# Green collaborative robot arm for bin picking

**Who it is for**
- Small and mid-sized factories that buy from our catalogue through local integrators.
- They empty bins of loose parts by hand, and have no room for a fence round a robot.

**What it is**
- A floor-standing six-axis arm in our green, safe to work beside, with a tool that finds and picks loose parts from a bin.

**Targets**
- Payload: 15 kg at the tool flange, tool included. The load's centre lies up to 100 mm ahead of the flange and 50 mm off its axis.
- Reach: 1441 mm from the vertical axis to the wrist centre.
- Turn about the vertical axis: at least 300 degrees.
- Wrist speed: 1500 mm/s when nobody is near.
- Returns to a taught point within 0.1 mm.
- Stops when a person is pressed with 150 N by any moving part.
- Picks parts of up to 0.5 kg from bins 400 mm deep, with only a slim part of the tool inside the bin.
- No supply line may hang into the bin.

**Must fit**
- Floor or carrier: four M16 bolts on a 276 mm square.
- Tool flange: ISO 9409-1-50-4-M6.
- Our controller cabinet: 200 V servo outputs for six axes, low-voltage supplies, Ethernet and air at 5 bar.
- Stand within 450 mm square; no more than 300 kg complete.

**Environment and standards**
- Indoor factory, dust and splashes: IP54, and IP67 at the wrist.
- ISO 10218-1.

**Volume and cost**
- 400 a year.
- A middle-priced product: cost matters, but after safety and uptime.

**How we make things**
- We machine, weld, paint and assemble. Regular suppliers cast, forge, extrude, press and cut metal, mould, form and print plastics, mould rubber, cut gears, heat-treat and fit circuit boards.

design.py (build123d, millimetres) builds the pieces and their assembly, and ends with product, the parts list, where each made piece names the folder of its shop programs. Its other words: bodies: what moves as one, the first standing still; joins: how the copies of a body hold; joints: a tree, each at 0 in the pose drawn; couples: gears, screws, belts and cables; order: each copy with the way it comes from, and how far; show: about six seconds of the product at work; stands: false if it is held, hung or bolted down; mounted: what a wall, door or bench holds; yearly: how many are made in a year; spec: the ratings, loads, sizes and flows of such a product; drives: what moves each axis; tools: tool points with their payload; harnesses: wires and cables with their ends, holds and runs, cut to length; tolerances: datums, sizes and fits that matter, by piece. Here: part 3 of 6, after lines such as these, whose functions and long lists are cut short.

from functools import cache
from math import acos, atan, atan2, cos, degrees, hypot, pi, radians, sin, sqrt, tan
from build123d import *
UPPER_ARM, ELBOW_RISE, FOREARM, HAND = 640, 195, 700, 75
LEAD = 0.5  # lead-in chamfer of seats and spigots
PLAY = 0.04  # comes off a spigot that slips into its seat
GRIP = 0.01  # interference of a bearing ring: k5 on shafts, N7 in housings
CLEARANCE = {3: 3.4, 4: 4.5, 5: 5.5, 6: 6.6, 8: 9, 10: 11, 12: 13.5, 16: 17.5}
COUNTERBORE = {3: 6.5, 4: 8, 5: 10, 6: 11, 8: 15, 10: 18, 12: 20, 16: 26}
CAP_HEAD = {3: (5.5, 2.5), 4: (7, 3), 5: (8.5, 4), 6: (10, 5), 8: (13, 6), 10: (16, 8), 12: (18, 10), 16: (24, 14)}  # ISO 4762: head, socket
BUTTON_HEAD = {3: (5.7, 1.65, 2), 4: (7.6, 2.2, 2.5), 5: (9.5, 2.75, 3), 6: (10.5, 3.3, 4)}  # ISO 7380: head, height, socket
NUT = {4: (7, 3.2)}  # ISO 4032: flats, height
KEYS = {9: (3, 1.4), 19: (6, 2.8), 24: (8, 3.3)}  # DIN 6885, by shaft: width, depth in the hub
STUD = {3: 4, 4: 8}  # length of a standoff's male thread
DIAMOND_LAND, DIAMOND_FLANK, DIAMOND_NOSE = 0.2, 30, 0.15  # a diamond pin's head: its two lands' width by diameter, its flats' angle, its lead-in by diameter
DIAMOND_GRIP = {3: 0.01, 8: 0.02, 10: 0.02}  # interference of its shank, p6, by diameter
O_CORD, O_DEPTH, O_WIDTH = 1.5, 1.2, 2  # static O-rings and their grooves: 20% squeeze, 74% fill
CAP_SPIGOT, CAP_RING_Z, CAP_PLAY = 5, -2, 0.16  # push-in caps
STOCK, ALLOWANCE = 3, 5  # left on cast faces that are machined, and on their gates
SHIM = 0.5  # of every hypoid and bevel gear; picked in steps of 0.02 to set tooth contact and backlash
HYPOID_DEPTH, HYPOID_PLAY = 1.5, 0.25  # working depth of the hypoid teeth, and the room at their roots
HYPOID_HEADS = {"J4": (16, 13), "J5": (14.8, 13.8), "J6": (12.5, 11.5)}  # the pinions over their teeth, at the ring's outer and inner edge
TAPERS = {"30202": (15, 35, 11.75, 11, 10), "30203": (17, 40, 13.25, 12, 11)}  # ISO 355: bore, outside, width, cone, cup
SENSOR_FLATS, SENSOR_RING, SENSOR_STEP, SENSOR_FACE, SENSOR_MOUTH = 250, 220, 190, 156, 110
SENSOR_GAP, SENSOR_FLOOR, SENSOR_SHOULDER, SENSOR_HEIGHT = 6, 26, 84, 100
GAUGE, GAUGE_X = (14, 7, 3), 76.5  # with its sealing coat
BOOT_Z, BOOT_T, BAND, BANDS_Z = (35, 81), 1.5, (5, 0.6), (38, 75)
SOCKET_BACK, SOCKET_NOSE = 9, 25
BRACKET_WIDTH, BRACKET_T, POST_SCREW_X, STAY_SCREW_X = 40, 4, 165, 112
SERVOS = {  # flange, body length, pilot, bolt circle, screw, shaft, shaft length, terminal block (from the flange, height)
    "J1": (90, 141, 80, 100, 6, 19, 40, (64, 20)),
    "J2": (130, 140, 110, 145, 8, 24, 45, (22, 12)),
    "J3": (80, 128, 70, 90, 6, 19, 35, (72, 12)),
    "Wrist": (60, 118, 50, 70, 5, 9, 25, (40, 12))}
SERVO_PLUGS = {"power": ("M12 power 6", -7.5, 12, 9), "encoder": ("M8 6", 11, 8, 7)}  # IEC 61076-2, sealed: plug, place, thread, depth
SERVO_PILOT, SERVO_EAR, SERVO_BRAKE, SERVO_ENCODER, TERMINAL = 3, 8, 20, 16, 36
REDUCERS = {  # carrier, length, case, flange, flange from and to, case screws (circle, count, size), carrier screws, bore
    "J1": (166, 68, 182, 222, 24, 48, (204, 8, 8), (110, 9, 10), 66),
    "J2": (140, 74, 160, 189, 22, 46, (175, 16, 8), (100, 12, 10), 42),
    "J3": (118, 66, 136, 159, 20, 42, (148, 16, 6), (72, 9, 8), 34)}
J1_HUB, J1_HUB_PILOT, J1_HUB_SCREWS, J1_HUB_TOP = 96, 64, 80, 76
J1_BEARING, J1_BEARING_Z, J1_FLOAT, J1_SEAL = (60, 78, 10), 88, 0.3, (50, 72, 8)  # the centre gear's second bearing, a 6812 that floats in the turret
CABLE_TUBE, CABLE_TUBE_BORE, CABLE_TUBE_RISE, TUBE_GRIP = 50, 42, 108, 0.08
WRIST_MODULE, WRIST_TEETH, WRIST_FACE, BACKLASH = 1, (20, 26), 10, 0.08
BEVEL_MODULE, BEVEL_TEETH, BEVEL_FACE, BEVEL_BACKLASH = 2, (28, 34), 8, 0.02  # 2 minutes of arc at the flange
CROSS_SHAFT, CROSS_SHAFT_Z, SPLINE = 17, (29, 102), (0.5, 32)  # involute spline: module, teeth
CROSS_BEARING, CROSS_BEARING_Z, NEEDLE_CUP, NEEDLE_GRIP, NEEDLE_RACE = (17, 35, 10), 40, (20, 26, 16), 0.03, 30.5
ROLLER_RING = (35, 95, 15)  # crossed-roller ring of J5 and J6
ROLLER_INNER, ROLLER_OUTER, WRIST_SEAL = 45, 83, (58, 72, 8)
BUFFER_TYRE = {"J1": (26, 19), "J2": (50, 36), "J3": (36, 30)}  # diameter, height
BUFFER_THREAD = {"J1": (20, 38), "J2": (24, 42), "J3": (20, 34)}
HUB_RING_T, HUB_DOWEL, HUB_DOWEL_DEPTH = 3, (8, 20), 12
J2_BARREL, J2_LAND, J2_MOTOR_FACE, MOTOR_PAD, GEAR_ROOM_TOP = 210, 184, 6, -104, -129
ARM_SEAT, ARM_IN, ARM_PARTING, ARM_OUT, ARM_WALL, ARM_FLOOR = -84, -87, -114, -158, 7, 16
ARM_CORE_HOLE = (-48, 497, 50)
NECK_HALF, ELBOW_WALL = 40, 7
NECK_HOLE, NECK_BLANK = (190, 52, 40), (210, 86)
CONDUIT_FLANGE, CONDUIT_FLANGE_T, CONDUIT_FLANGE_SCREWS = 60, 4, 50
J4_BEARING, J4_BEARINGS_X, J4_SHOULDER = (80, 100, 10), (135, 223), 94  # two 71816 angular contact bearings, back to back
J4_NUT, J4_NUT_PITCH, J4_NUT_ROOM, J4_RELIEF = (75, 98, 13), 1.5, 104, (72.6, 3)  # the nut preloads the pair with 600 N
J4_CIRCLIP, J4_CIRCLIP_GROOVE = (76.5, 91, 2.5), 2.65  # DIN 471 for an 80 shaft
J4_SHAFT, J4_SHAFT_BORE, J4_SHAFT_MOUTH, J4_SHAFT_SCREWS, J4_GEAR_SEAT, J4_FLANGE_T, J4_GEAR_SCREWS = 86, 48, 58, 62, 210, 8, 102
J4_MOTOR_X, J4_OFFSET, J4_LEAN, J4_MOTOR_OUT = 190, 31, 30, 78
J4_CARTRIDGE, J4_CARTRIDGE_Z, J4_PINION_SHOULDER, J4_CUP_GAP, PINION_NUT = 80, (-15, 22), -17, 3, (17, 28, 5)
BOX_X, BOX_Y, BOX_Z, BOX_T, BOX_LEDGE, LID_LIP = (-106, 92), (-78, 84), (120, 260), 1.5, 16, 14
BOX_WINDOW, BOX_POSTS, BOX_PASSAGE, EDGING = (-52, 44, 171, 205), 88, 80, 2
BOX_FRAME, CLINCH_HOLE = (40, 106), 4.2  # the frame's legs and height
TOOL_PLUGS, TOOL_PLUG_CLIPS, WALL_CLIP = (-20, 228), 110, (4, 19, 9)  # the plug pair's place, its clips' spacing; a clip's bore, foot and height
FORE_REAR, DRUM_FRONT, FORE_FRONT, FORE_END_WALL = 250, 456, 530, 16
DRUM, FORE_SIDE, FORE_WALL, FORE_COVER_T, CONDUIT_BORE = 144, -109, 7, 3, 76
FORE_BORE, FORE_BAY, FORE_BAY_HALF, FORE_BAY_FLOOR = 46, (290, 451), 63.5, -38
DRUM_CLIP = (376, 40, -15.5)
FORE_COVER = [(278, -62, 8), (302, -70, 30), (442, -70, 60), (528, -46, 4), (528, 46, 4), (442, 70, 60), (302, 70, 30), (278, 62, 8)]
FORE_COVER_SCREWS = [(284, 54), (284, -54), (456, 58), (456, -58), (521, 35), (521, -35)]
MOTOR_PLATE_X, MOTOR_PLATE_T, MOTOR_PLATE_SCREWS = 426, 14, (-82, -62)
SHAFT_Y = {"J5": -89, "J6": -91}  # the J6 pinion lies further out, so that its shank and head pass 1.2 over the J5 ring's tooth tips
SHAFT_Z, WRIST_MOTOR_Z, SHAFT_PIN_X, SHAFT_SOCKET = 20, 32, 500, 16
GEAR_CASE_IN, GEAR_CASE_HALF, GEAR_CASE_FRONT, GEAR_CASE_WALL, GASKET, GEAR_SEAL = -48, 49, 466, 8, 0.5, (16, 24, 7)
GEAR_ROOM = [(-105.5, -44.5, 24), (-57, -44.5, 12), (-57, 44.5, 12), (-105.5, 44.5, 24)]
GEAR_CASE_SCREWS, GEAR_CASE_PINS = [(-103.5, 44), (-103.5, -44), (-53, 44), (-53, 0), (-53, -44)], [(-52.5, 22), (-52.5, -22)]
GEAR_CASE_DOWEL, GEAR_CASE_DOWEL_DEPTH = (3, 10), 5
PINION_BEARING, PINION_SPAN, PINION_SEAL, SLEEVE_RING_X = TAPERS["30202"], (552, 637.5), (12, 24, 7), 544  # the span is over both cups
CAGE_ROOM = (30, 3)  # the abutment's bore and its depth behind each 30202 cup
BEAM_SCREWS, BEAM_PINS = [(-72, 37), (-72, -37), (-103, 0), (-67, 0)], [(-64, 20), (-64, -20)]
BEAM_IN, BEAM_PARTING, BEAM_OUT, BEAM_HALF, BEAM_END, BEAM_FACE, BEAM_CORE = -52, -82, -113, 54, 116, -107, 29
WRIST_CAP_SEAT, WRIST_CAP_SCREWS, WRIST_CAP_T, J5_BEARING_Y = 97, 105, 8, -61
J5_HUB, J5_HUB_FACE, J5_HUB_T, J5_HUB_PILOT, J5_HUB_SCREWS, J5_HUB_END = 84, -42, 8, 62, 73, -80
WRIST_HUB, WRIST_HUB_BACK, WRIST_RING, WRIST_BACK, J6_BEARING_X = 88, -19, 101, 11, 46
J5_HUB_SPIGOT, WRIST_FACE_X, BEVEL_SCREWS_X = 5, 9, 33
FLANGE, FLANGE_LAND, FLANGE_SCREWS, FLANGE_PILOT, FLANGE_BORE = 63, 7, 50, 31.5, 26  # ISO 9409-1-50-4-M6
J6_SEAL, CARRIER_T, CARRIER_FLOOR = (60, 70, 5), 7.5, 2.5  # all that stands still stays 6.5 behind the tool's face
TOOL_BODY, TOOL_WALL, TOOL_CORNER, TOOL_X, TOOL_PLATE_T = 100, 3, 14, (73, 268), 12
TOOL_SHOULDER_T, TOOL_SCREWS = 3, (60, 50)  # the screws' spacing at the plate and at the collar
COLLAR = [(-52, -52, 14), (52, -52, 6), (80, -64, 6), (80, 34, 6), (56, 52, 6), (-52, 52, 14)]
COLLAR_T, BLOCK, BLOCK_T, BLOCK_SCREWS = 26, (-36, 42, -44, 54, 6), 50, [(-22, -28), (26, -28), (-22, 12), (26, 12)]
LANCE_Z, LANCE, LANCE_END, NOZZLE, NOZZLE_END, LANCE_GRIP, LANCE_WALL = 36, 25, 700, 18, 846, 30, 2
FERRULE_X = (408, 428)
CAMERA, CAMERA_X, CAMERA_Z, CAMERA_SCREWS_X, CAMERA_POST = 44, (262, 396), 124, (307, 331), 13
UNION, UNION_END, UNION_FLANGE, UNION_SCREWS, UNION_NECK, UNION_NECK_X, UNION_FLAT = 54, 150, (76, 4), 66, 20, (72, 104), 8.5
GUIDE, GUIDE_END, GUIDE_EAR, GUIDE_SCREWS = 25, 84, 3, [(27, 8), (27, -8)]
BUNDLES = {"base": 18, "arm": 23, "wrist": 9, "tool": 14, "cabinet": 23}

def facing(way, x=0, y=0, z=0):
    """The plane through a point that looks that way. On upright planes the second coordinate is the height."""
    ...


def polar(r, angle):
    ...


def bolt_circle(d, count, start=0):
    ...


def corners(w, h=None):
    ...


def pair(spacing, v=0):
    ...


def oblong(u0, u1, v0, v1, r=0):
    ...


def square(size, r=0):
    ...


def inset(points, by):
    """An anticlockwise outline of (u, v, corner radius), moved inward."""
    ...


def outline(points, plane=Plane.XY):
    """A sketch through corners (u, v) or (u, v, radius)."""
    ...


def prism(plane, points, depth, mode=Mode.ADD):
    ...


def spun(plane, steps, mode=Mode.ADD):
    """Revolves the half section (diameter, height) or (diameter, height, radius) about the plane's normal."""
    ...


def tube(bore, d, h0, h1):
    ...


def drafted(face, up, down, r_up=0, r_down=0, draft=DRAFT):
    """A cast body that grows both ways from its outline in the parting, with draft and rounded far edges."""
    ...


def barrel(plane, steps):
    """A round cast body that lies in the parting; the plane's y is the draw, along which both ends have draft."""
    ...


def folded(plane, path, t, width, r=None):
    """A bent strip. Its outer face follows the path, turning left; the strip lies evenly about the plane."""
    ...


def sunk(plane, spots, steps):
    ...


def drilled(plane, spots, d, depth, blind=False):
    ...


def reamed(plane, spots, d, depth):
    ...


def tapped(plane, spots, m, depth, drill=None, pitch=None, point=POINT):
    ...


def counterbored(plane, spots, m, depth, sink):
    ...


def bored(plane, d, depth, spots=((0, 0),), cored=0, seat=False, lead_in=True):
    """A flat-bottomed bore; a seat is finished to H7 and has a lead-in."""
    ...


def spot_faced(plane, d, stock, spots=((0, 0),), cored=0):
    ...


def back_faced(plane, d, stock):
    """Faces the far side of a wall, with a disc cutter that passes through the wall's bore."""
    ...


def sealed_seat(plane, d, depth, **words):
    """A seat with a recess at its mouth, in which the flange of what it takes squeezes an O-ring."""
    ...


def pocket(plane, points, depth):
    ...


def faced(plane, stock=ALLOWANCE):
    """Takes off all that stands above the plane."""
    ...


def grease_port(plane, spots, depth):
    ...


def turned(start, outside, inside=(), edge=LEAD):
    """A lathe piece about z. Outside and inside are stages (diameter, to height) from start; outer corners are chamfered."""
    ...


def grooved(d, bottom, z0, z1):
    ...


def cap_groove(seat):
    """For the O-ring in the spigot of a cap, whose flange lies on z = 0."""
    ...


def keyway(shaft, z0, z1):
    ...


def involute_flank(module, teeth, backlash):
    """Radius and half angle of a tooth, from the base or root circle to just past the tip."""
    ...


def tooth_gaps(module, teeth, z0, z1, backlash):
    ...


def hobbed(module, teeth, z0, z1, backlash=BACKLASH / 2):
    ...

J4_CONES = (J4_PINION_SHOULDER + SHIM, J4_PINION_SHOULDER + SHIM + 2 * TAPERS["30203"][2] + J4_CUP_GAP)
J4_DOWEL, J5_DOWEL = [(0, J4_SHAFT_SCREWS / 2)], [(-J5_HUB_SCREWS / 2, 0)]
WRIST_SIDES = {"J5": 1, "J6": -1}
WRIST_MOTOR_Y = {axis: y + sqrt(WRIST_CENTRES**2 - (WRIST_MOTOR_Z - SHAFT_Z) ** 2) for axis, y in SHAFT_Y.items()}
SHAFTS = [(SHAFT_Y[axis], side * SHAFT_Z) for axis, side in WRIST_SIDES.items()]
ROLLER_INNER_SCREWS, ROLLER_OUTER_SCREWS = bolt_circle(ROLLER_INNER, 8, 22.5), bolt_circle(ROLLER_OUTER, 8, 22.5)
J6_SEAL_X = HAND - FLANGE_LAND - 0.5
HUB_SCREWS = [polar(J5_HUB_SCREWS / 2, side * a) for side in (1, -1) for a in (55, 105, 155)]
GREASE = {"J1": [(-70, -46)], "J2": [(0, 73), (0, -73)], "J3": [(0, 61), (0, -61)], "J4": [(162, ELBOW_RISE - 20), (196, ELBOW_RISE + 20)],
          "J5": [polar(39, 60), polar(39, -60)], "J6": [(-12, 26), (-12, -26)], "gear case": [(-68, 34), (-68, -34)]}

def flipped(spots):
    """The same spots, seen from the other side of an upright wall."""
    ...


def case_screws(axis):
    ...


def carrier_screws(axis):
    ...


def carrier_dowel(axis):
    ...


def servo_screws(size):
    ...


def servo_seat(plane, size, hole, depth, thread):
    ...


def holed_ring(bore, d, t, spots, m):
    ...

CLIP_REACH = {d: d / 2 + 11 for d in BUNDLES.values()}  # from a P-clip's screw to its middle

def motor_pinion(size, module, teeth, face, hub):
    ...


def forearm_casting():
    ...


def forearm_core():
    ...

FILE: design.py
def make_forearm():
    rear, front, side, mouth = facing("-X", FORE_REAR), facing("+X", FORE_FRONT), facing("-Y", y=FORE_SIDE), facing("+X", DRUM_FRONT)
    with BuildPart() as forearm:
        add(forearm_casting())
        add(forearm_core(), mode=Mode.SUBTRACT)
        faced(side, 7)
        pocket(side, oblong(MOTOR_PLATE_X - 30, FORE_BAY[1], -FORE_BAY_HALF, FORE_BAY_HALF, 10.5), FORE_BAY_FLOOR - FORE_SIDE)  # the motor plate's seat
        pocket(side, oblong(FORE_FRONT - FORE_END_WALL - 16, FORE_FRONT - FORE_END_WALL, -49, 49, 6.5), 49)  # the seat of the beam's screws
        tapped(side, FORE_COVER_SCREWS, 3, 6)
        tapped(facing("-Y", *DRUM_CLIP), [(0, 0)], 4, 10)
        faced(rear)
        bored(rear, J4_BEARING[0] + PLAY, STOCK, cored=FORE_BORE - 4, seat=True)
        bored(rear.offset(-STOCK), FORE_BORE, FORE_END_WALL - STOCK + 1, cored=FORE_BORE - 4)
        drilled(rear.offset(-STOCK), bolt_circle(J4_SHAFT_SCREWS, 8, 22.5), CLEARANCE[6], FORE_END_WALL - STOCK)
        reamed(rear.offset(-STOCK), J4_DOWEL, 6, 7)
        back_faced(rear.offset(-FORE_END_WALL), J4_SHAFT_SCREWS + 14, STOCK)
        faced(front)
        bored(front, 20, FORE_END_WALL + 1, SHAFTS)
        drilled(front, BEAM_SCREWS, CLEARANCE[6], FORE_END_WALL)
        reamed(front, BEAM_PINS, 6, 8)
        spot_faced(mouth, CONDUIT_BORE + 8, 26, cored=30)
        bored(mouth, CONDUIT_BORE, 11, cored=CONDUIT_BORE - 6, seat=True, lead_in=False)
        for way, sign in (("+Z", 1), ("-Z", -1)):
            counterbored(facing(way, MOTOR_PLATE_X + 8, 0, sign * 77), [(0, sign * y) for y in MOTOR_PLATE_SCREWS], 4, 77 - FORE_BAY_HALF, 6.5)
    return forearm.part


def make_forearm_cover():
    with BuildPart() as cover:
        prism(Plane.XY, FORE_COVER, FORE_COVER_T)
        drilled(facing("+Z", z=FORE_COVER_T), FORE_COVER_SCREWS, CLEARANCE[3], FORE_COVER_T)
    return cover.part


def make_conduit_bush():
    with BuildPart() as bush:
        turned(-16, [(CONDUIT_BORE + 1, 0), (CONDUIT_BORE + 6, 2)], [(CONDUIT_BORE - 4, -4), (40, 2)], edge=0.8)
        grooved(CONDUIT_BORE + 6, CONDUIT_BORE, -10.4, 0)  # leaves a barb behind the drum's wall
    return bush.part

MOTOR_PLATE = oblong(FORE_SIDE + 0.5, FORE_BAY_FLOOR, PLAY / 2 - FORE_BAY_HALF, FORE_BAY_HALF - PLAY / 2, 1)
GEAR_CASE = oblong(FORE_SIDE + 0.5, GEAR_CASE_IN, -GEAR_CASE_HALF, GEAR_CASE_HALF, 4)
GEAR_CASE_X = MOTOR_PLATE_X + MOTOR_PLATE_T + GASKET


def make_motor_plate():
    front = facing("+X", MOTOR_PLATE_T)
    with BuildPart() as plate:
        prism(facing("+X"), MOTOR_PLATE, MOTOR_PLATE_T)
        for way, (axis, sign) in zip(("+Z", "-Z"), WRIST_SIDES.items()):
            servo_seat(facing("-X", 0, WRIST_MOTOR_Y[axis], sign * WRIST_MOTOR_Z), "Wrist", 24, MOTOR_PLATE_T + 0.5, 9.5)
            tapped(facing(way, 8, 0, sign * FORE_BAY_HALF), [(0, sign * y) for y in MOTOR_PLATE_SCREWS], 4, 11)
        bored(front, 16 - GRIP, 5, SHAFTS, seat=True)
        bored(front.offset(-5), 13, 1, SHAFTS)
        tapped(front, GEAR_CASE_SCREWS, 3, 6.5)
        reamed(front, GEAR_CASE_PINS, GEAR_CASE_DOWEL[0], GEAR_CASE_DOWEL_DEPTH)
    return plate.part


def make_gear_case():  # the grease room of the two spur pairs
    front, rim, height = facing("+X", GEAR_CASE_FRONT), facing("-X", GEAR_CASE_X), GEAR_CASE_FRONT - GEAR_CASE_X
    with BuildPart() as case:
        prism(facing("+X", GEAR_CASE_X), GEAR_CASE, height)
        pocket(rim, flipped(GEAR_ROOM), height - GEAR_CASE_WALL)
        reamed(rim, flipped(GEAR_CASE_PINS), GEAR_CASE_DOWEL[0], 6)
        bored(front, GEAR_SEAL[1], GEAR_SEAL[2], SHAFTS, seat=True)
        bored(front.offset(-GEAR_SEAL[2]), GEAR_SEAL[1] - 3, 2, SHAFTS)
        counterbored(front, GEAR_CASE_SCREWS, 3, height, 6)
        tapped(front, GREASE["gear case"], 8, GEAR_CASE_WALL + 2.5, pitch=1)
    return case.part


def make_gear_case_gasket():
    with BuildPart() as gasket:
        prism(Plane.XY, GEAR_CASE, GASKET)
        prism(Plane.XY, GEAR_ROOM, GASKET, Mode.SUBTRACT)
        drilled(facing("+Z", z=GASKET), GEAR_CASE_SCREWS + GEAR_CASE_PINS, CLEARANCE[3], GASKET)
    return gasket.part


def make_wrist_pinion():
    return motor_pinion("Wrist", WRIST_MODULE, WRIST_TEETH[0], WRIST_FACE + 1, 16)


def make_shaft_gear():
    x = MOTOR_PLATE_X + MOTOR_PLATE_T
    with BuildPart() as gear:
        turned(x - 5, [(8 - PLAY / 2, x + 0.5), (10, x + 2), (WRIST_MODULE * (WRIST_TEETH[1] + 2), x + 2 + WRIST_FACE), (GEAR_SEAL[0], SHAFT_PIN_X + SHAFT_SOCKET / 2)], edge=0.3)
        reamed(facing("+Z", z=SHAFT_PIN_X + SHAFT_SOCKET / 2), [(0, 0)], 10, SHAFT_SOCKET + 1)
        drilled(facing("+X", 8), [(0, SHAFT_PIN_X)], 3, 16)
        hobbed(WRIST_MODULE, WRIST_TEETH[1], x + 2, x + 2 + WRIST_FACE)
    return gear.part


def make_bearing_sleeve():  # faced to length at assembly, so that the forearm preloads the pinion's bearings
    d = PINION_BEARING[1]
    with BuildPart() as sleeve:
        turned(FORE_FRONT, [(d - PLAY, PINION_SPAN[0])], [(PINION_SEAL[1], FORE_FRONT + PINION_SEAL[2]), (20, PINION_SPAN[0] - CAGE_ROOM[1]), (CAGE_ROOM[0], PINION_SPAN[0])], edge=0.3)
        grooved(d, d - 2 * O_DEPTH, SLEEVE_RING_X - O_WIDTH / 2, SLEEVE_RING_X + O_WIDTH / 2)
    return sleeve.part


@cache
def beam_casting():
    with BuildPart(mode=Mode.PRIVATE) as casting:
        add(drafted(outline(oblong(FORE_FRONT - 30, FOREARM + 12, -BEAM_HALF, BEAM_HALF, 22), facing("-Y", y=BEAM_PARTING)), BEAM_PARTING - BEAM_OUT, BEAM_IN - BEAM_PARTING - 0.5, 18, 14))
        prism(facing("+Z", z=-80), [(FORE_FRONT - 2, -40), (FORE_FRONT - 4, BEAM_PARTING), (FORE_FRONT - 2, -124), (480, -124), (480, -40)], 160, Mode.SUBTRACT)
        spun(facing("+Y", FOREARM), [(0, BEAM_IN + 2), (BEAM_END - 2, BEAM_IN + 2, 7), (BEAM_END, BEAM_PARTING), (BEAM_END - 1.5, BEAM_FACE - 8), (0, BEAM_FACE - 8)])
        spun(facing("+Y", FOREARM), [(88, BEAM_FACE - 9), (85, BEAM_PARTING - 2, 4), (0, BEAM_PARTING - 2), (0, BEAM_FACE - 9)], Mode.SUBTRACT)
    return casting.part


@cache
def beam_core():
    with BuildPart(mode=Mode.PRIVATE) as core:
        for y, z in SHAFTS:
            spun(facing("+X", 0, y, z), tube(0, BEAM_CORE, FORE_FRONT - 6, PINION_SPAN[0] + 20))
        prism(facing("+X", PINION_SPAN[0] + 13), oblong(BEAM_OUT + 6, BEAM_IN - 7, 7 - BEAM_HALF, BEAM_HALF - 7, 13), PINION_SPAN[1] - PINION_SPAN[0] - 28)
    return core.part


def make_wrist_beam():
    rear, inner, outer = facing("-X", FORE_FRONT), facing("+Y", FOREARM, BEAM_IN), facing("-Y", FOREARM, BEAM_FACE)
    shelf = facing("-Y", FOREARM, J5_BEARING_Y - ROLLER_RING[2])
    with BuildPart() as beam:
        add(beam_casting())
        add(beam_core(), mode=Mode.SUBTRACT)
        faced(inner)
        bored(inner, WRIST_SEAL[1], WRIST_SEAL[2], seat=True)
        tapped(inner, ROLLER_OUTER_SCREWS, 4, BEAM_IN - J5_BEARING_Y + 2)
        spot_faced(outer, BEAM_END + 2, 9, cored=84)
        bored(outer, WRIST_CAP_SEAT, J5_BEARING_Y - ROLLER_RING[2] - BEAM_FACE, seat=True)
        bored(shelf, ROLLER_RING[1], ROLLER_RING[2], seat=True, lead_in=False)
        bored(shelf.offset(-ROLLER_RING[2]), WRIST_SEAL[1] - 2, 2)
        tapped(outer, bolt_circle(WRIST_CAP_SCREWS, 3, 60), 3, 7)
        faced(rear)
        bored(rear, PINION_BEARING[1], PINION_SPAN[1] + SHIM - FORE_FRONT, flipped(SHAFTS), seat=True)
        bored(facing("-X", PINION_SPAN[1] + SHIM), *CAGE_ROOM, flipped(SHAFTS))
        drilled(facing("-X", PINION_SPAN[1] + SHIM), flipped(SHAFTS), 19, 26)
        tapped(rear, flipped(BEAM_SCREWS), 6, 16)
        reamed(rear, flipped(BEAM_PINS), 6, 6)
    return beam.part


def make_wrist_cap():
    top = facing("+Z", z=WRIST_CAP_T)
    with BuildPart() as cap:
        turned(-CAP_SPIGOT, [(WRIST_CAP_SEAT - CAP_PLAY, 0), (BEAM_END - 2, WRIST_CAP_T)], [(66, 4), (0, WRIST_CAP_T)], edge=1.2)
        cap_groove(WRIST_CAP_SEAT)
        counterbored(top, bolt_circle(WRIST_CAP_SCREWS, 3, 60), 3, WRIST_CAP_T, 5)
        bored(top, 14, 2, GREASE["J5"])
        tapped(top.offset(-2), GREASE["J5"], 8, 9, drill=12, pitch=1)
    return cap.part


# ================================================================ wrist; the round pieces of J5 are measured from the wrist centre toward the beam
def make_j5_hub():
    face, end, shoulder = -J5_HUB_FACE, -J5_HUB_END, CROSS_BEARING_Z + CROSS_BEARING[2]
    with BuildPart() as hub:
        turned(face - J5_HUB_SPIGOT, [(J5_HUB_PILOT - PLAY / 2, face), (J5_HUB, face + J5_HUB_T), (WRIST_SEAL[0], -J5_BEARING_Y), (ROLLER_RING[0] - PLAY / 2, end)],
               [(54, CROSS_BEARING_Z), (CROSS_BEARING[1] - GRIP, shoulder), (30, shoulder + 1), (23, end - NEEDLE_CUP[2]), (NEEDLE_CUP[1] - NEEDLE_GRIP, end)])
        counterbored(facing("+Z", z=face + J5_HUB_T), HUB_SCREWS, 4, J5_HUB_T, 4.4)
        reamed(facing("+Z", z=face + J5_HUB_T), J5_DOWEL, 4, J5_HUB_T + 1)
        tapped(facing("+Z", z=-J5_BEARING_Y), ROLLER_INNER_SCREWS, 4, 8)
    return hub.part


def make_cross_shaft():  # splined from end to end, without play in its two gears; the bearings sit on the ground tips
    low, high = CROSS_SHAFT_Z
    with BuildPart() as shaft:
        turned(low, [(CROSS_SHAFT, high)], edge=0.3)
        for end in (facing("-Z", z=low), facing("+Z", z=high)):
            tapped(end, [(0, 0)], 4, 10)
        hobbed(*SPLINE, low, high, 0)
    return shaft.part


def make_wrist_shim():  # behind the J5 ring gear and the bevel wheel
    return holed_ring(ROLLER_RING[0] + 0.5, 58, SHIM, ROLLER_INNER_SCREWS, 4)


@cache
def wrist_casting():
    front = J6_BEARING_X + ROLLER_RING[2]
    with BuildPart(mode=Mode.PRIVATE) as casting:
        add(barrel(facing("+X"), [(76, WRIST_FACE_X - STOCK, 3), (WRIST_RING + 1, 32, 14), (WRIST_RING + 1, front + STOCK)]))
        add(barrel(facing("+Y"), [(WRIST_HUB, J5_HUB_FACE - STOCK), (WRIST_HUB, WRIST_HUB_BACK, 9)]))
    return casting.part


def make_wrist_housing():
    front, back, side = facing("+X", J6_BEARING_X + ROLLER_RING[2]), facing("-X", WRIST_FACE_X), facing("-Y", y=J5_HUB_FACE)
    with BuildPart() as wrist:
        add(wrist_casting())
        faced(front)
        sealed_seat(front, ROLLER_RING[1], ROLLER_RING[2])
        bored(facing("+X", J6_BEARING_X), 73, J6_BEARING_X - WRIST_BACK - 9)
        bored(facing("+X", WRIST_BACK + 9), 36, 15)
        tapped(facing("+X", J6_BEARING_X), ROLLER_OUTER_SCREWS, 4, 8)
        bored(facing("+X", WRIST_BACK + 9), 42, 7, cored=36, seat=True)
        spot_faced(side, J5_HUB + 1, 15)
        pocket(side.offset(5), oblong(-52, 8, -52, 52, 10.5), 5)
        sealed_seat(side, J5_HUB_PILOT, 17.5)
        tapped(side, HUB_SCREWS, 4, 10)
        reamed(side, J5_DOWEL, 4, 6)
        pocket(back.offset(STOCK + 1), oblong(-46, -WRIST_HUB_BACK - 0.5, -46, 46, 10.5), STOCK + 1)
        tapped(back, flipped(GUIDE_SCREWS), 3, 6.5)
        grease_port(back, GREASE["J6"], 13)
    return wrist.part


def make_seal_carrier():
    x = J6_BEARING_X + ROLLER_RING[2]
    with BuildPart() as ring:
        turned(x, [(WRIST_RING, x + CARRIER_T)], [(J6_SEAL[1] - 2, J6_SEAL_X - J6_SEAL[2]), (J6_SEAL[1], x + CARRIER_T)])
        counterbored(facing("+Z", z=x + CARRIER_T), ROLLER_OUTER_SCREWS, 4, CARRIER_T, CARRIER_T - CARRIER_FLOOR)
    return ring.part


def make_tool_flange():  # ISO 9409-1-50-4-M6, bored through
    x = J6_BEARING_X + ROLLER_RING[2]
    with BuildPart() as flange:
        turned(WRIST_BACK, [(32, 23), (ROLLER_RING[0] - PLAY / 2, x), (J6_SEAL[0], HAND - FLANGE_LAND), (FLANGE - PLAY / 2, HAND)], [(FLANGE_BORE, HAND - 6), (FLANGE_PILOT, HAND)])
        tapped(facing("-Z", z=x), ROLLER_INNER_SCREWS, 4, 8)
        tapped(facing("+Z", z=HAND), bolt_circle(FLANGE_SCREWS, 4, 45), 6, 9)
        reamed(facing("+Z", z=HAND), [(0, FLANGE_SCREWS / 2)], 6, 6)
    return flange.part


# ================================================================ picking tool; its pieces lie along z, with the camera toward +y
TOOL_INSIDE = square(TOOL_BODY - 2 * TOOL_WALL - 0.2, TOOL_CORNER - TOOL_WALL)
TOOL_OUTSIDE = square(TOOL_BODY, TOOL_CORNER)
ROOT_SCREWS, COLLAR_SCREWS = pair(TOOL_SCREWS[0], HAND + TOOL_PLATE_T / 2), pair(TOOL_SCREWS[1], TOOL_X[1] - TOOL_PLATE_T / 2)
BLOCK_Z = TOOL_X[1] + COLLAR_T
CAMERA_LEAD_Z, UNION_X, UNION_PORTS = 180, HAND + TOOL_PLATE_T, 14


def tool_sides(half):
    return [facing("+Y", y=half), facing("-Y", y=-half)]


def make_conduit_guide():  # keeps the conduit off the turning flange, and the rotary union's shaft from turning with it
    mouth, bore = WRIST_FACE_X - GUIDE_EAR, UNION_NECK + 0.4
    with BuildPart() as guide:
        spun(Plane.XY, [(bore, mouth, 6), (35, mouth), (35, WRIST_FACE_X + 1.5), (GUIDE, WRIST_FACE_X + 1.5), (GUIDE, GUIDE_END), (bore + 1, GUIDE_END), (bore, GUIDE_END - 1)])
        prism(Plane.XY.offset(mouth), [(12, -13), (32, -13, 4), (32, 13, 4), (12, 13), (17, 0)], GUIDE_EAR)
        prism(Plane.XY.offset(UNION_NECK_X[0]), oblong(UNION_FLAT + 0.2, UNION_FLAT + 2, -6, 6), GUIDE_END - UNION_NECK_X[0] - 1)
        sunk(Plane.XY, GUIDE_SCREWS, tube(0, CLEARANCE[3], mouth, WRIST_FACE_X))
    return guide.part


def make_tool_plate():  # centres on the 63 land of ISO 9409-1-50-4-M6; the body butts on its shoulder
    top, back = facing("+Z", z=HAND + TOOL_PLATE_T), facing("-Z", z=TOOL_X[0] - TOOL_SHOULDER_T)
    with BuildPart() as plate:
        prism(back.offset(-TOOL_SHOULDER_T), TOOL_OUTSIDE, TOOL_SHOULDER_T)
        prism(Plane.XY.offset(TOOL_X[0]), TOOL_INSIDE, top.origin.Z - TOOL_X[0])
        bored(back, FLANGE, HAND - back.origin.Z, seat=True)
        bored(top, FLANGE_BORE, TOOL_PLATE_T + 0.5)
        counterbored(top, bolt_circle(FLANGE_SCREWS, 4, 45), 6, TOOL_PLATE_T, 7)
        reamed(facing("-Z", z=HAND), [(0, -FLANGE_SCREWS / 2)], 6, 7)
        tapped(top, bolt_circle(UNION_SCREWS, 4), 4, 9.2, 10.5)
        for side in tool_sides(TOOL_INSIDE[2][0]):
            tapped(side, ROOT_SCREWS, 6, 15)
    return plate.part


def make_tool_body():
    with BuildPart() as body:
        with BuildSketch(Plane.XY.offset(TOOL_X[0])):
            RectangleRounded(TOOL_BODY, TOOL_BODY, TOOL_CORNER)
            offset(amount=-TOOL_WALL, mode=Mode.SUBTRACT)
        extrude(amount=TOOL_X[1] - TOOL_X[0])
        for side in tool_sides(TOOL_BODY / 2):
            drilled(side, ROOT_SCREWS, CLEARANCE[6], TOOL_WALL)
            drilled(side, COLLAR_SCREWS, CLEARANCE[4], TOOL_WALL)
        drilled(tool_sides(TOOL_BODY / 2)[0], [(0, CAMERA_LEAD_Z)], 20, TOOL_WALL)
    return body.part


def make_tool_collar():
    inner = facing("-Z", z=TOOL_X[1] - TOOL_PLATE_T)
    with BuildPart() as collar:
        prism(Plane.XY.offset(TOOL_X[1]), COLLAR, COLLAR_T)
        prism(Plane.XY.offset(inner.origin.Z), TOOL_INSIDE, TOOL_PLATE_T)
        pocket(inner, oblong(-42, 42, -33, 34, 10.5), TOOL_PLATE_T + COLLAR_T - 6)
        bored(facing("+Z", z=BLOCK_Z), 16, TOOL_PLATE_T + COLLAR_T + 0.5, [(0, LANCE_Z)])
        drilled(facing("+Z", z=BLOCK_Z), BLOCK_SCREWS, CLEARANCE[5], 6)
        for side in tool_sides(TOOL_INSIDE[2][0]):
            tapped(side, COLLAR_SCREWS, 4, 9)
    return collar.part


def make_lance_block():
    back, front = facing("-Z", z=BLOCK_Z), facing("+Z", z=BLOCK_Z + BLOCK_T)
    with BuildPart() as block:
        prism(Plane.XY.offset(BLOCK_Z), oblong(*BLOCK), BLOCK_T)
        bored(front, LANCE + 0.1, LANCE_GRIP, [(0, LANCE_Z)], seat=True)
        tapped(back, [(0, -LANCE_Z)], 5, 7, drill=BLOCK_T - LANCE_GRIP + 1)  # the vacuum's way in
        tapped(back, [(u, -v) for u, v in BLOCK_SCREWS], 5, 12)
        pocket(back, oblong(-15, 19, -16, 38, 8.5), BLOCK_T - 6)
        tapped(facing("+Y", 30, BLOCK[3]), [(0, z) for z in CAMERA_SCREWS_X], 4, 10)
    return block.part


def make_lance():
    with BuildPart() as lance:
        spun(Plane.XY, tube(LANCE - 2 * LANCE_WALL, LANCE, BLOCK_Z + BLOCK_T - LANCE_GRIP, LANCE_END - 6))
    return lance.part


def make_lance_ferrule():
    low, high = FERRULE_X
    with BuildPart() as ferrule:
        turned(low, [(LANCE + 4, high)], [(LANCE + 0.3, high)])
    return ferrule.part


def make_lance_reducer():
    with BuildPart() as reducer:
        turned(LANCE_END - 30, [(LANCE - 2 * LANCE_WALL - 0.1, LANCE_END - 6), (LANCE, LANCE_END)], [(14, LANCE_END - 24), (NOZZLE + 0.1, LANCE_END)])
    return reducer.part


def make_nozzle():
    with BuildPart() as nozzle:
        spun(Plane.XY, tube(NOZZLE - 2 * LANCE_WALL, NOZZLE, LANCE_END - 24, NOZZLE_END))
    return nozzle.part


def make_nozzle_tip():
    with BuildPart() as tip:
        turned(NOZZLE_END - 10, [(NOZZLE - 2 * LANCE_WALL - 0.1, NOZZLE_END), (NOZZLE, NOZZLE_END + 8)])
        tapped(facing("+Z", z=NOZZLE_END + 8), [(0, 0)], 5, 7, drill=19)
    return tip.part


def make_camera_bracket():
    mid, t = Plane.XY.offset(sum(CAMERA_SCREWS_X) / 2), BRACKET_T
    with BuildPart() as bracket:
        folded(mid, [(CAMERA_POST, 90), (CAMERA_POST, BLOCK[3]), (38, BLOCK[3])], t, 46)
        folded(mid, [(CAMERA_POST + t, 90), (CAMERA_POST + t, CAMERA_Z), (-10, CAMERA_Z)], t, 46)
        for x, y in ((30, BLOCK[3] + t), (0, CAMERA_Z)):
            drilled(facing("+Y", x, y), [(0, z) for z in CAMERA_SCREWS_X], CLEARANCE[4], t)
    return bracket.part


# ================================================================ bought parts, modelled to their sizes
def round_part(steps, socket=None, hexagon=None):
    """A body of revolution, with a hexagon socket (flats, from, to) or a hexagon collar (flats, from, to, bore)."""
    with BuildPart() as part:
        spun(Plane.XY, steps)
        for size, mode in ((socket, Mode.SUBTRACT), (hexagon, Mode.ADD)):
            if size:
                with BuildSketch(Plane.XY.offset(size[1])):
                    RegularPolygon(size[0] / 2, 6, major_radius=False)
                    if size[3:]:
                        Circle(size[3] / 2, mode=Mode.SUBTRACT)
                extrude(amount=size[2] - size[1], mode=mode)
    return part.part


def make_cap_screw(m, length):
    head, key = CAP_HEAD[m]
    return round_part([(0, -length), (0.8 * m, -length), (m, 0.1 * m - length), (m, 0), (head, 0), (head, 0.9 * m), (head - 0.2 * m, m), (0, m)], (key, 0.45 * m, m))


def make_button_screw(m, length):
    head, high, key = BUTTON_HEAD[m]
    return round_part([(0, -length), (0.8 * m, -length), (m, 0.1 * m - length), (m, 0), (head, 0), (head, 0.2 * high), (0.82 * head, 0.65 * high), (0.5 * head, high), (0, high)], (key, 0.35 * high, high))


def make_nut(m):
    flats, high = NUT[m]
    return round_part(tube(m, flats - 0.5, 0, high), hexagon=(flats, 0, high, m))


def make_ring(bore, d, length):
    return round_part(tube(bore, d, 0, length))


def make_dowel(d, length):
    return round_part([(0, 0), (d - 0.6, 0), (d, 0.6), (d, length - 0.6), (d - 0.6, length), (0, length)])


def make_diamond_pin(d, length, shank):
    """Its p6 shank is pressed in. Its head is relieved along x, and so locates only along y, in an H7 hole."""
    seat, head, land, nose = d + DIAMOND_GRIP[d], d - PLAY, DIAMOND_LAND * d, DIAMOND_NOSE * d
    ridge = land / 2 + sqrt(head**2 - land**2) / 2 * tan(radians(DIAMOND_FLANK))
    reach = ridge / tan(radians(DIAMOND_FLANK))
    with BuildPart() as pin:
        spun(Plane.XY, [(0, shank), (head, shank), (head, length - nose), (head - nose, length), (0, length)])
        prism(Plane.XY, [(ridge, 0), (0, reach), (-ridge, 0), (0, -reach)], length, Mode.INTERSECT)
        spun(Plane.XY, [(0, 0), (d - LEAD, 0), (seat, LEAD), (seat, shank), (0, shank)])
    return pin.part


def make_standoff(m, length, male=True):
    flats = {3: 5.5, 4: 8}[m]
    foot = [(0, -STUD[m]), (m, -STUD[m]), (m, 0)] if male else [(0, 10), (m, 10), (m, 0)]
    socket = max(length - 10, 1.5)
    return round_part([*foot, (flats - 0.5, 0), (flats - 0.5, length), (m, length), (m, socket), (0, socket)], hexagon=(flats, 0, length, flats - 1))


def make_clinch_nut():
    return round_part([(3, -0.9), (CLINCH_HOLE, -0.9), (CLINCH_HOLE, 0), (6.3, 0), (6.3, 1.5), (3, 1.5)])


def make_pinion_nut():
    m, d, high = PINION_NUT
    with BuildPart() as nut:
        spun(Plane.XY, tube(m, d, 0, high))
        with PolarLocations(d / 2, 4):
            Box(3, 3, 2 * high, mode=Mode.SUBTRACT)
    return nut.part


def make_j4_nut():
    """Its face on z = 0 bears on the inner ring alone; a pin spanner turns it from behind."""
    m, d, high = J4_NUT
    with BuildPart() as nut:
        spun(Plane.XY, [(m, 0), (J4_SHAFT, 0), (d, 3), (d, high), (m, high)])
        sunk(Plane.XY, bolt_circle((m + d) / 2, 4), tube(0, 5, high - 6, high))
    return nut.part


def make_j4_circlip():
    with BuildPart() as circlip:
        add(make_ring(*J4_CIRCLIP))
        prism(Plane.XY, oblong(0, J4_CIRCLIP[1], -3, 3), J4_CIRCLIP[2], Mode.SUBTRACT)
        sunk(Plane.XY, [polar(sum(J4_CIRCLIP[:2]) / 4, angle) for angle in (-9, 9)], tube(0, 3, 0, J4_CIRCLIP[2]))
    return circlip.part


def make_strain_gauge():
    with BuildPart() as gauge:
        prism(Plane.XY, corners(*GAUGE[:2]), GAUGE[2])
    return gauge.part


def round_sensor(z0, z1, under, t):
    """The section of a band that lies that far over the sensor's tapered ring."""
    ring = lambda z: SENSOR_RING + 2 * under - 3 * (z - SENSOR_FLOOR - 3) / (SENSOR_SHOULDER - SENSOR_FLOOR - 3)
    return [(ring(z0), z0), (ring(z0) + 2 * t, z0), (ring(z1) + 2 * t, z1), (ring(z1), z1)]


def make_sensor_boot():  # shuts the four windows, and is too soft to carry load past the columns
    return round_part(round_sensor(*BOOT_Z, 0, BOOT_T))


def make_boot_band(z):
    with BuildPart() as band:
        section = round_sensor(z, z + BAND[0], BOOT_T - 0.2, BAND[1])
        spun(Plane.XY, section)
        prism(facing("+X", section[0][0] / 2 + 0.2), oblong(-6, 6, z, z + BAND[0], 1), 6)
    return band.part


def make_o_ring(bore, cord):
    """At its free size: what it shares with its groove and seat is its squeeze."""
    with BuildPart() as ring:
        Torus((bore + cord) / 2, cord / 2)
    return ring.part


def make_grease_plug():
    return round_part([(0, -6), (8, -6), (8, 0), (12, 0), (12, 3), (0, 3)], (4, -1, 3))


def make_outlet_plug():
    return round_part([(0, -8), (7, -8), (8, -7.5), (8, 0), (0, 0)], (4, -4, 0))


def make_shaft_seal(d, outside, width):
    """Air side on z = 0."""
    section = [(0.93, 0), (1, 0.1), (1, 0.9), (0.93, 1), (0.74, 1), (0.72, 0.28), (0.36, 0.28), (0.42, 0.66), (0.36, 0.92), (0.22, 0.92), (0, 0.72), (0.2, 0.28), (0.22, 0)]
    return round_part([(d + a * (outside - d), b * width) for a, b in section])


def make_bearing_ring(size, inner, angular=False):
    # The row of balls is drawn as one bead on the inner ring, without cage or seals
    d, outside, width = size
    pitch, ball = (d + outside) / 2, min(0.3 * (outside - d), 0.6 * width)
    with BuildPart() as ring:
        spun(Plane.XY, tube(d, pitch - 0.6 * ball, 0, width) if inner else tube(pitch + 0.6 * ball, outside, 0, width))
        with Locations((0, 0, width / 2)):
            Torus(pitch / 2, ball / 2 + 0.03 * (not inner), mode=Mode.ADD if inner else Mode.SUBTRACT)
        if angular:  # the outer ring has a shoulder only at its back, on z = 0
            spun(Plane.XY, tube(0, pitch + 0.9 * ball, width / 2, width), Mode.SUBTRACT)
    return ring.part


def make_taper_ring(size, inner):
    # The cone's back lies on z = 0; its rollers are drawn as one collar on it, without cage
    d, outside, width, cone, cup_width = TAPERS[size]
    race = lambda z: outside - 4 - (z - width + cup_width) * 2 * tan(radians(12))
    if inner:
        return round_part([(d, 0), (d + 10, 0), (d + 10, 2.5), (race(2.5) - 0.03, 2.5), (race(cone - 1) - 0.03, cone - 1), (d + 6, cone - 1), (d + 6, cone), (d, cone)])
    return round_part([(race(width - cup_width), width - cup_width), (outside, width - cup_width), (outside, width), (race(width), width)])


def make_roller_ring(inner):
    # The row of crossed rollers is drawn as one ridge on the inner ring
    d, outside, width = ROLLER_RING
    edge, mid, flank = (65.5 if inner else 66.5), width / 2, 4
    with BuildPart() as ring:
        spun(Plane.XY, [(d if inner else outside, 0), (edge, 0), (edge, mid - flank - 0.45 * inner), (74.5 - 0.1 * inner, mid), (edge, mid + flank + 0.45 * inner), (edge, width), (d if inner else outside, width)])
        with Locations([(*spot, width) for spot in (ROLLER_INNER_SCREWS if inner else ROLLER_OUTER_SCREWS)]):
            Hole(CLEARANCE[4] / 2) if inner else CounterBoreHole(CLEARANCE[4] / 2, COUNTERBORE[4] / 2, 4)
    return ring.part


def servo_octagon(size):
    flange, _, _, circle, m = SERVOS[size][:5]
    cut = (circle / 2 - CAP_HEAD[m][0] / 2 - 1) * sqrt(2) - flange / 2
    return [(u * a, v * b) for (u, v), turn in zip(corners(2), (1, -1, 1, -1)) for a, b in [(flange / 2, cut), (cut, flange / 2)][::turn]]


def socket_face(size):
    """The face of the terminal block that carries the two sockets."""
    side, (block, height) = SERVOS[size][0] / 2, SERVOS[size][7]
    return facing("-Y", side + height / 2, -TERMINAL / 2, block).rotated((0, 90, 0)) if size == "J1" else facing("+X", side + height, 0, block)


def make_servo_stator(size):
    """Flange on z = 0, shaft toward -z, terminal block on +x."""
    flange, length, pilot, _, m, shaft, _, (block, height) = SERVOS[size]
    end = length - SERVO_BRAKE - SERVO_ENCODER
    with BuildPart() as stator:
        prism(Plane.XY, square(flange, 5), SERVO_EAR)
        prism(Plane.XY, servo_octagon(size), end)
        spun(Plane.XY, tube(0.55 * pilot, pilot - PLAY, -SERVO_PILOT, 0))
        prism(facing("+X", flange / 2 - 8), oblong(-TERMINAL / 2, TERMINAL / 2, block - TERMINAL / 2, block + TERMINAL / 2, 3), height + 8)
        spun(Plane.XY, [(0, 0), (shaft + 3.1, 0), (shaft + 3.1, 14), (flange / 2 + 1, 14), (flange / 2 + 1, end - 8), (shaft + 0.1, end - 8), (shaft + 0.1, end), (0, end)], Mode.SUBTRACT)
        sunk(Plane.XY, servo_screws(size), tube(0, CLEARANCE[m], 0, SERVO_EAR))
        for _, u, thread, depth in SERVO_PLUGS.values():
            sunk(socket_face(size), [(u, 0)], tube(thread - 4, thread, -depth, 0))
    return stator.part


def make_servo_brake(size):
    flange, length, _, _, _, shaft = SERVOS[size][:6]
    z = length - SERVO_BRAKE - SERVO_ENCODER
    with BuildPart() as brake:
        prism(Plane.XY.offset(z), servo_octagon(size), SERVO_BRAKE)
        spun(Plane.XY.offset(z), [(0, 0), (0.7 * flange + 1, 0), (0.7 * flange + 1, 4), (shaft + 0.5, 4), (shaft + 0.5, SERVO_BRAKE), (0, SERVO_BRAKE)], Mode.SUBTRACT)
    return brake.part


def make_servo_encoder(size):
    flange, length = SERVOS[size][:2]
    d, z = min(flange - 12, 76), length - SERVO_ENCODER
    return round_part([(d - 5, z), (d, z), (d, length, 6), (0, length), (0, length - 3), (d - 5, length - 3)])


def make_servo_rotor(size):
    """Keyed shaft, magnet core, brake disc and code disc."""
    flange, length, _, _, _, shaft, reach, _ = SERVOS[size]
    end, neck = length - SERVO_BRAKE - SERVO_ENCODER, -SERVO_PILOT - 1
    stages = [(shaft, -reach, neck), (shaft + 3, neck, 14.1), (flange / 2, 14.1, end - 8.1), (shaft, end - 8.1, end + 0.3), (0.7 * flange, end + 0.3, end + 3.7),
              (shaft, end + 3.7, length - 11), (40, length - 11, length - 9)]
    m = END_SCREW[size]
    with BuildPart() as rotor:
        spun(Plane.XY, [(0, 3 * m - reach), (m, 3 * m - reach), (m, -reach), *[(d, z) for d, *span in stages for z in span], (0, length - 9)])
        prism(Plane.XY.offset(2 - reach), oblong(shaft / 2 - 1, shaft / 2 + KEYS[shaft][1] - 0.2, -KEYS[shaft][0] / 2, KEYS[shaft][0] / 2), reach - 9)
    return rotor.part


END_SCREW, INPUT_TIP = {"J1": 6, "J2": 8, "J3": 6, "Wrist": 3}, 10


def reducer_waist(axis, play):
    """Where carrier and case meet: the two main bearings, and the cycloid discs between them."""
    d, length = REDUCERS[axis][:2]
    half = [(d + play, 9), (d + 10 + play, 14), (d + play, 19), (d + play, 23 - play), (d + 8 + play, 23 - play)]
    return half + [(w, length - z) for w, z in half[::-1]]

def make_reducer_case(axis):
    """The carrier's output face lies on z = 0, the motor toward +z."""
    d, length, case, flange, z0, z1, (_, _, m), _, _ = REDUCERS[axis]
    with BuildPart() as ring:
        spun(Plane.XY, [(d + 0.1, 4), *reducer_waist(axis, 0.1), (d + 0.1, length - 2), (case - 2, length - 2), (case - PLAY, length - 3), (case - PLAY, z1),
                        (flange, z1), (flange, z0 + 1), (flange - 2, z0), (case, z0), (case, 5), (case - 2, 4)])
        sunk(Plane.XY, case_screws(axis), tube(0, CLEARANCE[m], z0, z1))
    return ring.part


def make_reducer_carrier(axis):
    d, length, *_, (_, _, m), bore = REDUCERS[axis]
    with BuildPart() as carrier:
        spun(Plane.XY, [(bore, 0), (bore + 6, 0), (bore + 6, 1.5), (bore + 11.4, 1.5), (bore + 11.4, 0), (d - 1, 0), (d - PLAY, 0.5), (d - PLAY, 3), (d, 3),
                        *reducer_waist(axis, 0), (d, length), (bore, length)])
        sunk(Plane.XY, carrier_screws(axis), tube(0, m, 0, 2.2 * m))
        if axis == "J1":  # the centre gear's bearing
            spun(Plane.XY, tube(0, bore + 8, 52, 60), Mode.SUBTRACT)
        else:
            sunk(Plane.XY, carrier_dowel(axis), tube(0, HUB_DOWEL[0], 0, HUB_DOWEL_DEPTH))
            sunk(Plane.XY, bolt_circle(bore + 2, 3), tube(0, 10, 4, length))  # the grease's way through the gearing
    return carrier.part


def make_reducer_input(axis):
    length, bore = REDUCERS[axis][1], REDUCERS[axis][8]
    with BuildPart() as gear:
        if axis == "J1":  # the hollow centre gear
            journal, top = J1_BEARING[0] + GRIP, J1_BEARING_Z + J1_BEARING[2]
            spun(Plane.XY, [(CABLE_TUBE + 2, 30), (bore - 0.1, 30), (bore - 0.1, 52.05), (bore + 7.9, 52.05), (bore + 7.9, 59.95), (bore - 0.1, 59.95), (bore - 0.1, length + 0.2), (J1_HUB, length + 0.2), (J1_HUB, J1_HUB_TOP),
                            (J1_HUB_PILOT - PLAY, J1_HUB_TOP), (J1_HUB_PILOT - PLAY, J1_BEARING_Z), (journal, J1_BEARING_Z), (journal, top - LEAD), (journal - 2 * LEAD, top), (CABLE_TUBE + 2, top)])
            sunk(Plane.XY, bolt_circle(J1_HUB_SCREWS, 6), tube(0, 5, length, J1_HUB_TOP))
        else:
            shaft, reach = SERVOS[axis][5:7]
            flange, hole = (J2_MOTOR_FACE if axis == "J2" else 0) - ARM_SEAT, CLEARANCE[END_SCREW[axis]]
            spun(Plane.XY, [(hole, INPUT_TIP), (20, INPUT_TIP), (20, flange - reach - 8), (bore - 0.2, flange - reach - 5), (bore - 0.2, flange - 4), (shaft, flange - 4),
                            (shaft, flange - reach - 1), (hole, flange - reach - 1)])
            keyway(shaft, flange - reach, flange - 4)
    return gear.part


def hypoid_roots(axis):  # the teeth are left out: each pinion's head is drawn to its roots, and each ring to its tips
    return [d - 2 * (HYPOID_DEPTH + HYPOID_PLAY) for d in HYPOID_HEADS[axis]]


def hypoid_tips(axis):
    """How near the ring's teeth come to their pinion's axis, at the outer and the inner edge."""
    return [d / 2 - HYPOID_DEPTH for d in HYPOID_HEADS[axis]]


def make_j4_ring():
    back, (outer, inner) = J4_GEAR_SEAT - SHIM, hypoid_tips("J4")
    with BuildPart() as ring:
        spun(Plane.XY, [(J4_SHAFT, back), (120, back), (120, J4_MOTOR_X + outer), (93, J4_MOTOR_X + inner), (92, J4_MOTOR_X + 11), (J4_SHAFT, J4_MOTOR_X + 11)])
        sunk(Plane.XY, bolt_circle(J4_GEAR_SCREWS, 8), tube(0, 4, back - 9, back))
    return ring.part


def make_j4_pinion():
    journal, shoulder, end, shaft = TAPERS["30203"][0], J4_PINION_SHOULDER, J4_CONES[1] + PINION_NUT[2] - 0.2, SERVOS["Wrist"][5]
    with BuildPart() as pinion:
        spun(Plane.XY, [(shaft, end), (journal, end), (journal, 0), (journal + GRIP, -1), (journal + GRIP, shoulder), (22, shoulder), (22, shoulder - 2), (15, shoulder - 3),
                        (15, -23), *zip(hypoid_roots("J4"), (-26, -41)), (0, -41), (0, -4), (shaft, -4)])
        keyway(shaft, -3, end)
    return pinion.part


def make_j5_ring():
    back, (outer, inner) = ROLLER_RING[2] - J5_BEARING_Y, (-SHAFT_Y["J5"] - tip for tip in hypoid_tips("J5"))
    with BuildPart() as ring:
        spun(Plane.XY, [(ROLLER_RING[0], back + SHIM), (58, back + SHIM), (58, back + 1), (92, back + 1), (92, outer), (68, inner), (66, back + 4), (ROLLER_RING[0], back + 4)])
        sunk(Plane.XY, ROLLER_INNER_SCREWS, tube(0, CLEARANCE[4], back, back + 4))
    return ring.part


def splined_bore(z0, z1):
    with BuildPart(mode=Mode.PRIVATE) as broach:
        spun(Plane.XY, tube(0, CROSS_SHAFT, z0, z1))
        add(tooth_gaps(*SPLINE, z0, z1, 0), mode=Mode.SUBTRACT)
        spun(Plane.XY, tube(0, CROSS_SHAFT - 3.6 * SPLINE[0], z0, z1))
    add(broach.part, mode=Mode.SUBTRACT)


J6_RING_Z = (CROSS_BEARING_Z + CROSS_BEARING[2] + NEEDLE_RACE + SHIM, CROSS_SHAFT_Z[1] + 1)


def make_j6_ring():
    (outer, inner), (low, back) = (tip - SHAFT_Y["J6"] for tip in hypoid_tips("J6")), J6_RING_Z
    with BuildPart() as ring:
        spun(Plane.XY, [(0, low), (26, low), (26, outer + 2.5), (40, outer + 2.5), (42, inner), (62, outer), (62, back), (0, back)])
        splined_bore(low, back)
    return ring.part


def make_hypoid_pinion(axis, x0, x1):
    """A barrel between the two cones' seats, a seal land behind them, and a tail for the shaft gear."""
    (rear, front), journal, width, tail, land = PINION_SPAN, PINION_BEARING[0] + GRIP, PINION_BEARING[2], SHAFT_PIN_X - SHAFT_SOCKET / 2, PINION_SEAL[0]
    shank = HYPOID_HEADS[axis][0]
    with BuildPart() as pinion:
        spun(Plane.XY, [(0, tail), (9, tail), (10 - PLAY / 2, tail + 1), (10 - PLAY / 2, FORE_FRONT - 8), (land, FORE_FRONT - 4), (land, rear - 3), (journal, rear), (journal, rear + width),
                        (20, rear + width), (20, front - width), (journal, front - width), (journal, front + 8), (shank, front + 12), (shank, x0 - 4), *zip(hypoid_roots(axis), (x0, x1)), (0, x1)])
        spun(facing("+X", z=SHAFT_PIN_X), tube(0, 3, -8, 8), Mode.SUBTRACT)
    return pinion.part


def bevel_gear(teeth, mate, hub):
    """A straight bevel gear with its cone's apex at the origin; hub is its section from the back of the rim to the front of the bore."""
    cone, reach = atan2(teeth, mate), BEVEL_MODULE * hypot(teeth, mate) / 2
    back, near = reach * tan(cone), 1 - BEVEL_FACE / reach

    def on_back_cone(r, angle, share=1):
        u, v = polar(r, angle)
        return Vector(u * cos(cone), v, reach * cos(cone) - (u - back) * sin(cone)) * share

    flank = involute_flank(BEVEL_MODULE, teeth / cos(cone), BEVEL_BACKLASH / 2)
    root = on_back_cone(back - 1.25 * BEVEL_MODULE, 0)
    with BuildPart(mode=Mode.PRIVATE) as tooth:
        ends = []
        for share in (1, near):
            sides = [[on_back_cone(r, side * a, share) for r, a in flank] for side in (1, -1)]
            feet = [on_back_cone(back - 1.6 * BEVEL_MODULE, side * flank[0][1], share) for side in (1, -1)]
            ends.append(Wire.make_polygon([feet[0], *sides[0], *sides[1][::-1], feet[1]]))
        add(Solid.make_loft(ends, ruled=True))
    with BuildPart() as gear:
        spun(Plane.XY, [(2 * root.X * (near - 0.02), root.Z * (near - 0.02)), (2 * root.X * 1.01, root.Z * 1.01), *hub])
        add([Rot(0, 0, 360 * k / teeth) * tooth.solid() for k in range(teeth)])
    return gear.part


def make_bevel_pinion():
    front, back = CROSS_SHAFT_Z[0], CROSS_BEARING_Z - SHIM
    with BuildPart() as gear:
        add(bevel_gear(*BEVEL_TEETH, [(46, back - 0.5), (24, back - 0.5), (24, back), (0, back), (0, front), (38, front)]))
        splined_bore(front, back)
    return gear.part


def make_bevel_wheel():
    back = J6_BEARING_X - SHIM
    with BuildPart() as gear:
        add(bevel_gear(*BEVEL_TEETH[::-1], [(58, 36), (58, back), (ROLLER_RING[0], back), (ROLLER_RING[0], 25), (48, 25)]))
        sunk(Plane.XY, ROLLER_INNER_SCREWS, [(0, 20), (7.4, 20), (7.4, BEVEL_SCREWS_X), (4.5, BEVEL_SCREWS_X), (4.5, back), (0, back)])
    return gear.part


def union_shaft(play):
    d, z = UNION_NECK + play, UNION_X + 22
    return [(0, UNION_NECK_X[0]), (d, UNION_NECK_X[0]), (d, z - play / 2), (d + 16, z - play / 2), (d + 16, UNION_END - 10 + play / 2), (0, UNION_END - 10 + play / 2)]


def make_union_shaft():
    with BuildPart() as shaft:
        spun(Plane.XY, union_shaft(0))
        spun(Plane.XY, tube(0, BUNDLES["tool"], *UNION_NECK_X), Mode.SUBTRACT)
        prism(Plane.XY.offset(UNION_NECK_X[0]), oblong(UNION_FLAT, 12, -8, 8), GUIDE_END - UNION_NECK_X[0], Mode.SUBTRACT)
    return shaft.part


def make_union_housing():
    flange, top = UNION_FLANGE[0], UNION_X + UNION_FLANGE[1]
    with BuildPart() as housing:
        spun(Plane.XY, [(0, UNION_X), (flange, UNION_X), (flange, top), (UNION, top), (UNION, UNION_END, 2), (0, UNION_END)])
        spun(Plane.XY, union_shaft(0.1), Mode.SUBTRACT)
        sunk(Plane.XY, bolt_circle(UNION_SCREWS, 4), tube(0, CLEARANCE[4], UNION_X, top))
        sunk(Plane.XY, [(0, -UNION_PORTS)], tube(0, 5, UNION_END - 6, UNION_END))
    return housing.part


def make_wall_clip():
    d, foot, height = WALL_CLIP
    with BuildPart() as clip:
        prism(Plane.XY, square(foot, 2), 1.5)
        prism(Plane.XY, oblong(-3, 3, -1.5, 1.5), height - d / 2 - 0.5)
        spun(facing("+X", z=height), tube(d, d + 3, -3, 3))
    return clip.part


def make_p_clip(d):
    reach, r = CLIP_REACH[d], d / 2 + 2
    with BuildPart() as clip:
        spun(facing("+Y", reach, 0, r), tube(d, d + 3.8, -6, 6))
        prism(Plane.XY, [(-6, -6, 4), (reach, -6), (reach, 6), (-6, 6, 4)], 1.6)
        sunk(Plane.XY, [(0, 0)], tube(0, CLEARANCE[4], 0, 2))
    return clip.part


def make_grommet(bore, hole, wall):
    return round_part([(bore, 3, 1), (hole + 6, 3, 2), (hole + 6, 0), (hole, 0), (hole, -wall), (hole + 2, -wall), (hole - 1, -wall - 2), (bore, -wall - 2, 0.5)])


def make_conduit_flange():  # its ribs lock in the conduit's grooves; the two halves and the clamping insert for the wires are drawn as one
    bore, hole, t = BUNDLES["arm"], NECK_HOLE[2] - 0.4, CONDUIT_FLANGE_T
    ribs = [(d, z + dz) for z in (-6, -2, 2) for d, dz in ((bore, 0), (bore - 1.4, 0), (bore - 1.4, 1.2), (bore, 1.2))]
    with BuildPart() as flange:
        spun(Plane.XY, [(bore, -ELBOW_WALL - 2), *ribs, (bore, 2 * t, 3), (34, 2 * t, 2), (34, t), (CONDUIT_FLANGE, t, 1), (CONDUIT_FLANGE, 0), (hole, 0), (hole, -ELBOW_WALL - 2, 1)])
        sunk(Plane.XY, bolt_circle(CONDUIT_FLANGE_SCREWS, 4), tube(0, CLEARANCE[4], 0, t))
    return flange.part


def make_lead_grommet():
    return round_part([(6, 1.5, 0.6), (13, 1.5, 0.6), (13, 0), (10.4, 0), (10.4, -3.5), (9.4, -4.5), (6, -4.5)])


def make_window_edging():  # keeps the cables off the sheet's edge
    rim = oblong(*BOX_WINDOW, 6)
    with BuildPart() as edging:
        prism(Plane.XY.offset(-1), rim, 1)
        prism(Plane.XY, inset(rim, EDGING), BOX_T)
        prism(Plane.XY.offset(BOX_T), inset(rim, EDGING / 2), 1)
        prism(Plane.XY.offset(-1), inset(rim, 2 * EDGING), BOX_T + 2, Mode.SUBTRACT)
    return edging.part


def make_stop_buffer(axis):
    (m, length), (d, height) = BUFFER_THREAD[axis], BUFFER_TYRE[axis]
    return round_part([(0, -length), (m - 3, -length), (m, 1.5 - length), (m, 0), (d, 0), (d, height, 3), (0, height)], (10, height - 8, height))


def make_hole_plug():
    d = ARM_CORE_HOLE[2]
    return round_part([(0, 2), (d + 4, 2, 1.5), (d + 4, 0), (d, 0), (d, -ARM_WALL), (d + 1.2, -ARM_WALL), (d - 1, -ARM_WALL - 3), (d - 3, -ARM_WALL - 3), (d - 3, 0), (0, 0)])


def make_panel_socket(d):
    """Mounted from behind: its collar bears on z = 0."""
    return round_part([(0, -SOCKET_BACK), (d, -SOCKET_BACK), (d, -3), (d + 5, -3), (d + 5, 0), (d, 0), (d, SOCKET_NOSE), (d - 3, SOCKET_NOSE), (d - 3, 13), (0, 13)])


def make_panel_nut(d):
    return round_part(tube(d, d + 2, 0, 3), hexagon=(d + 3 + d // 20, 0, 3, d))


def make_push_button():
    return round_part([(0, -12), (12, -12), (12, 0), (23, 0), (23, 3), (21, 3), (21, 13, 7), (0, 13)])
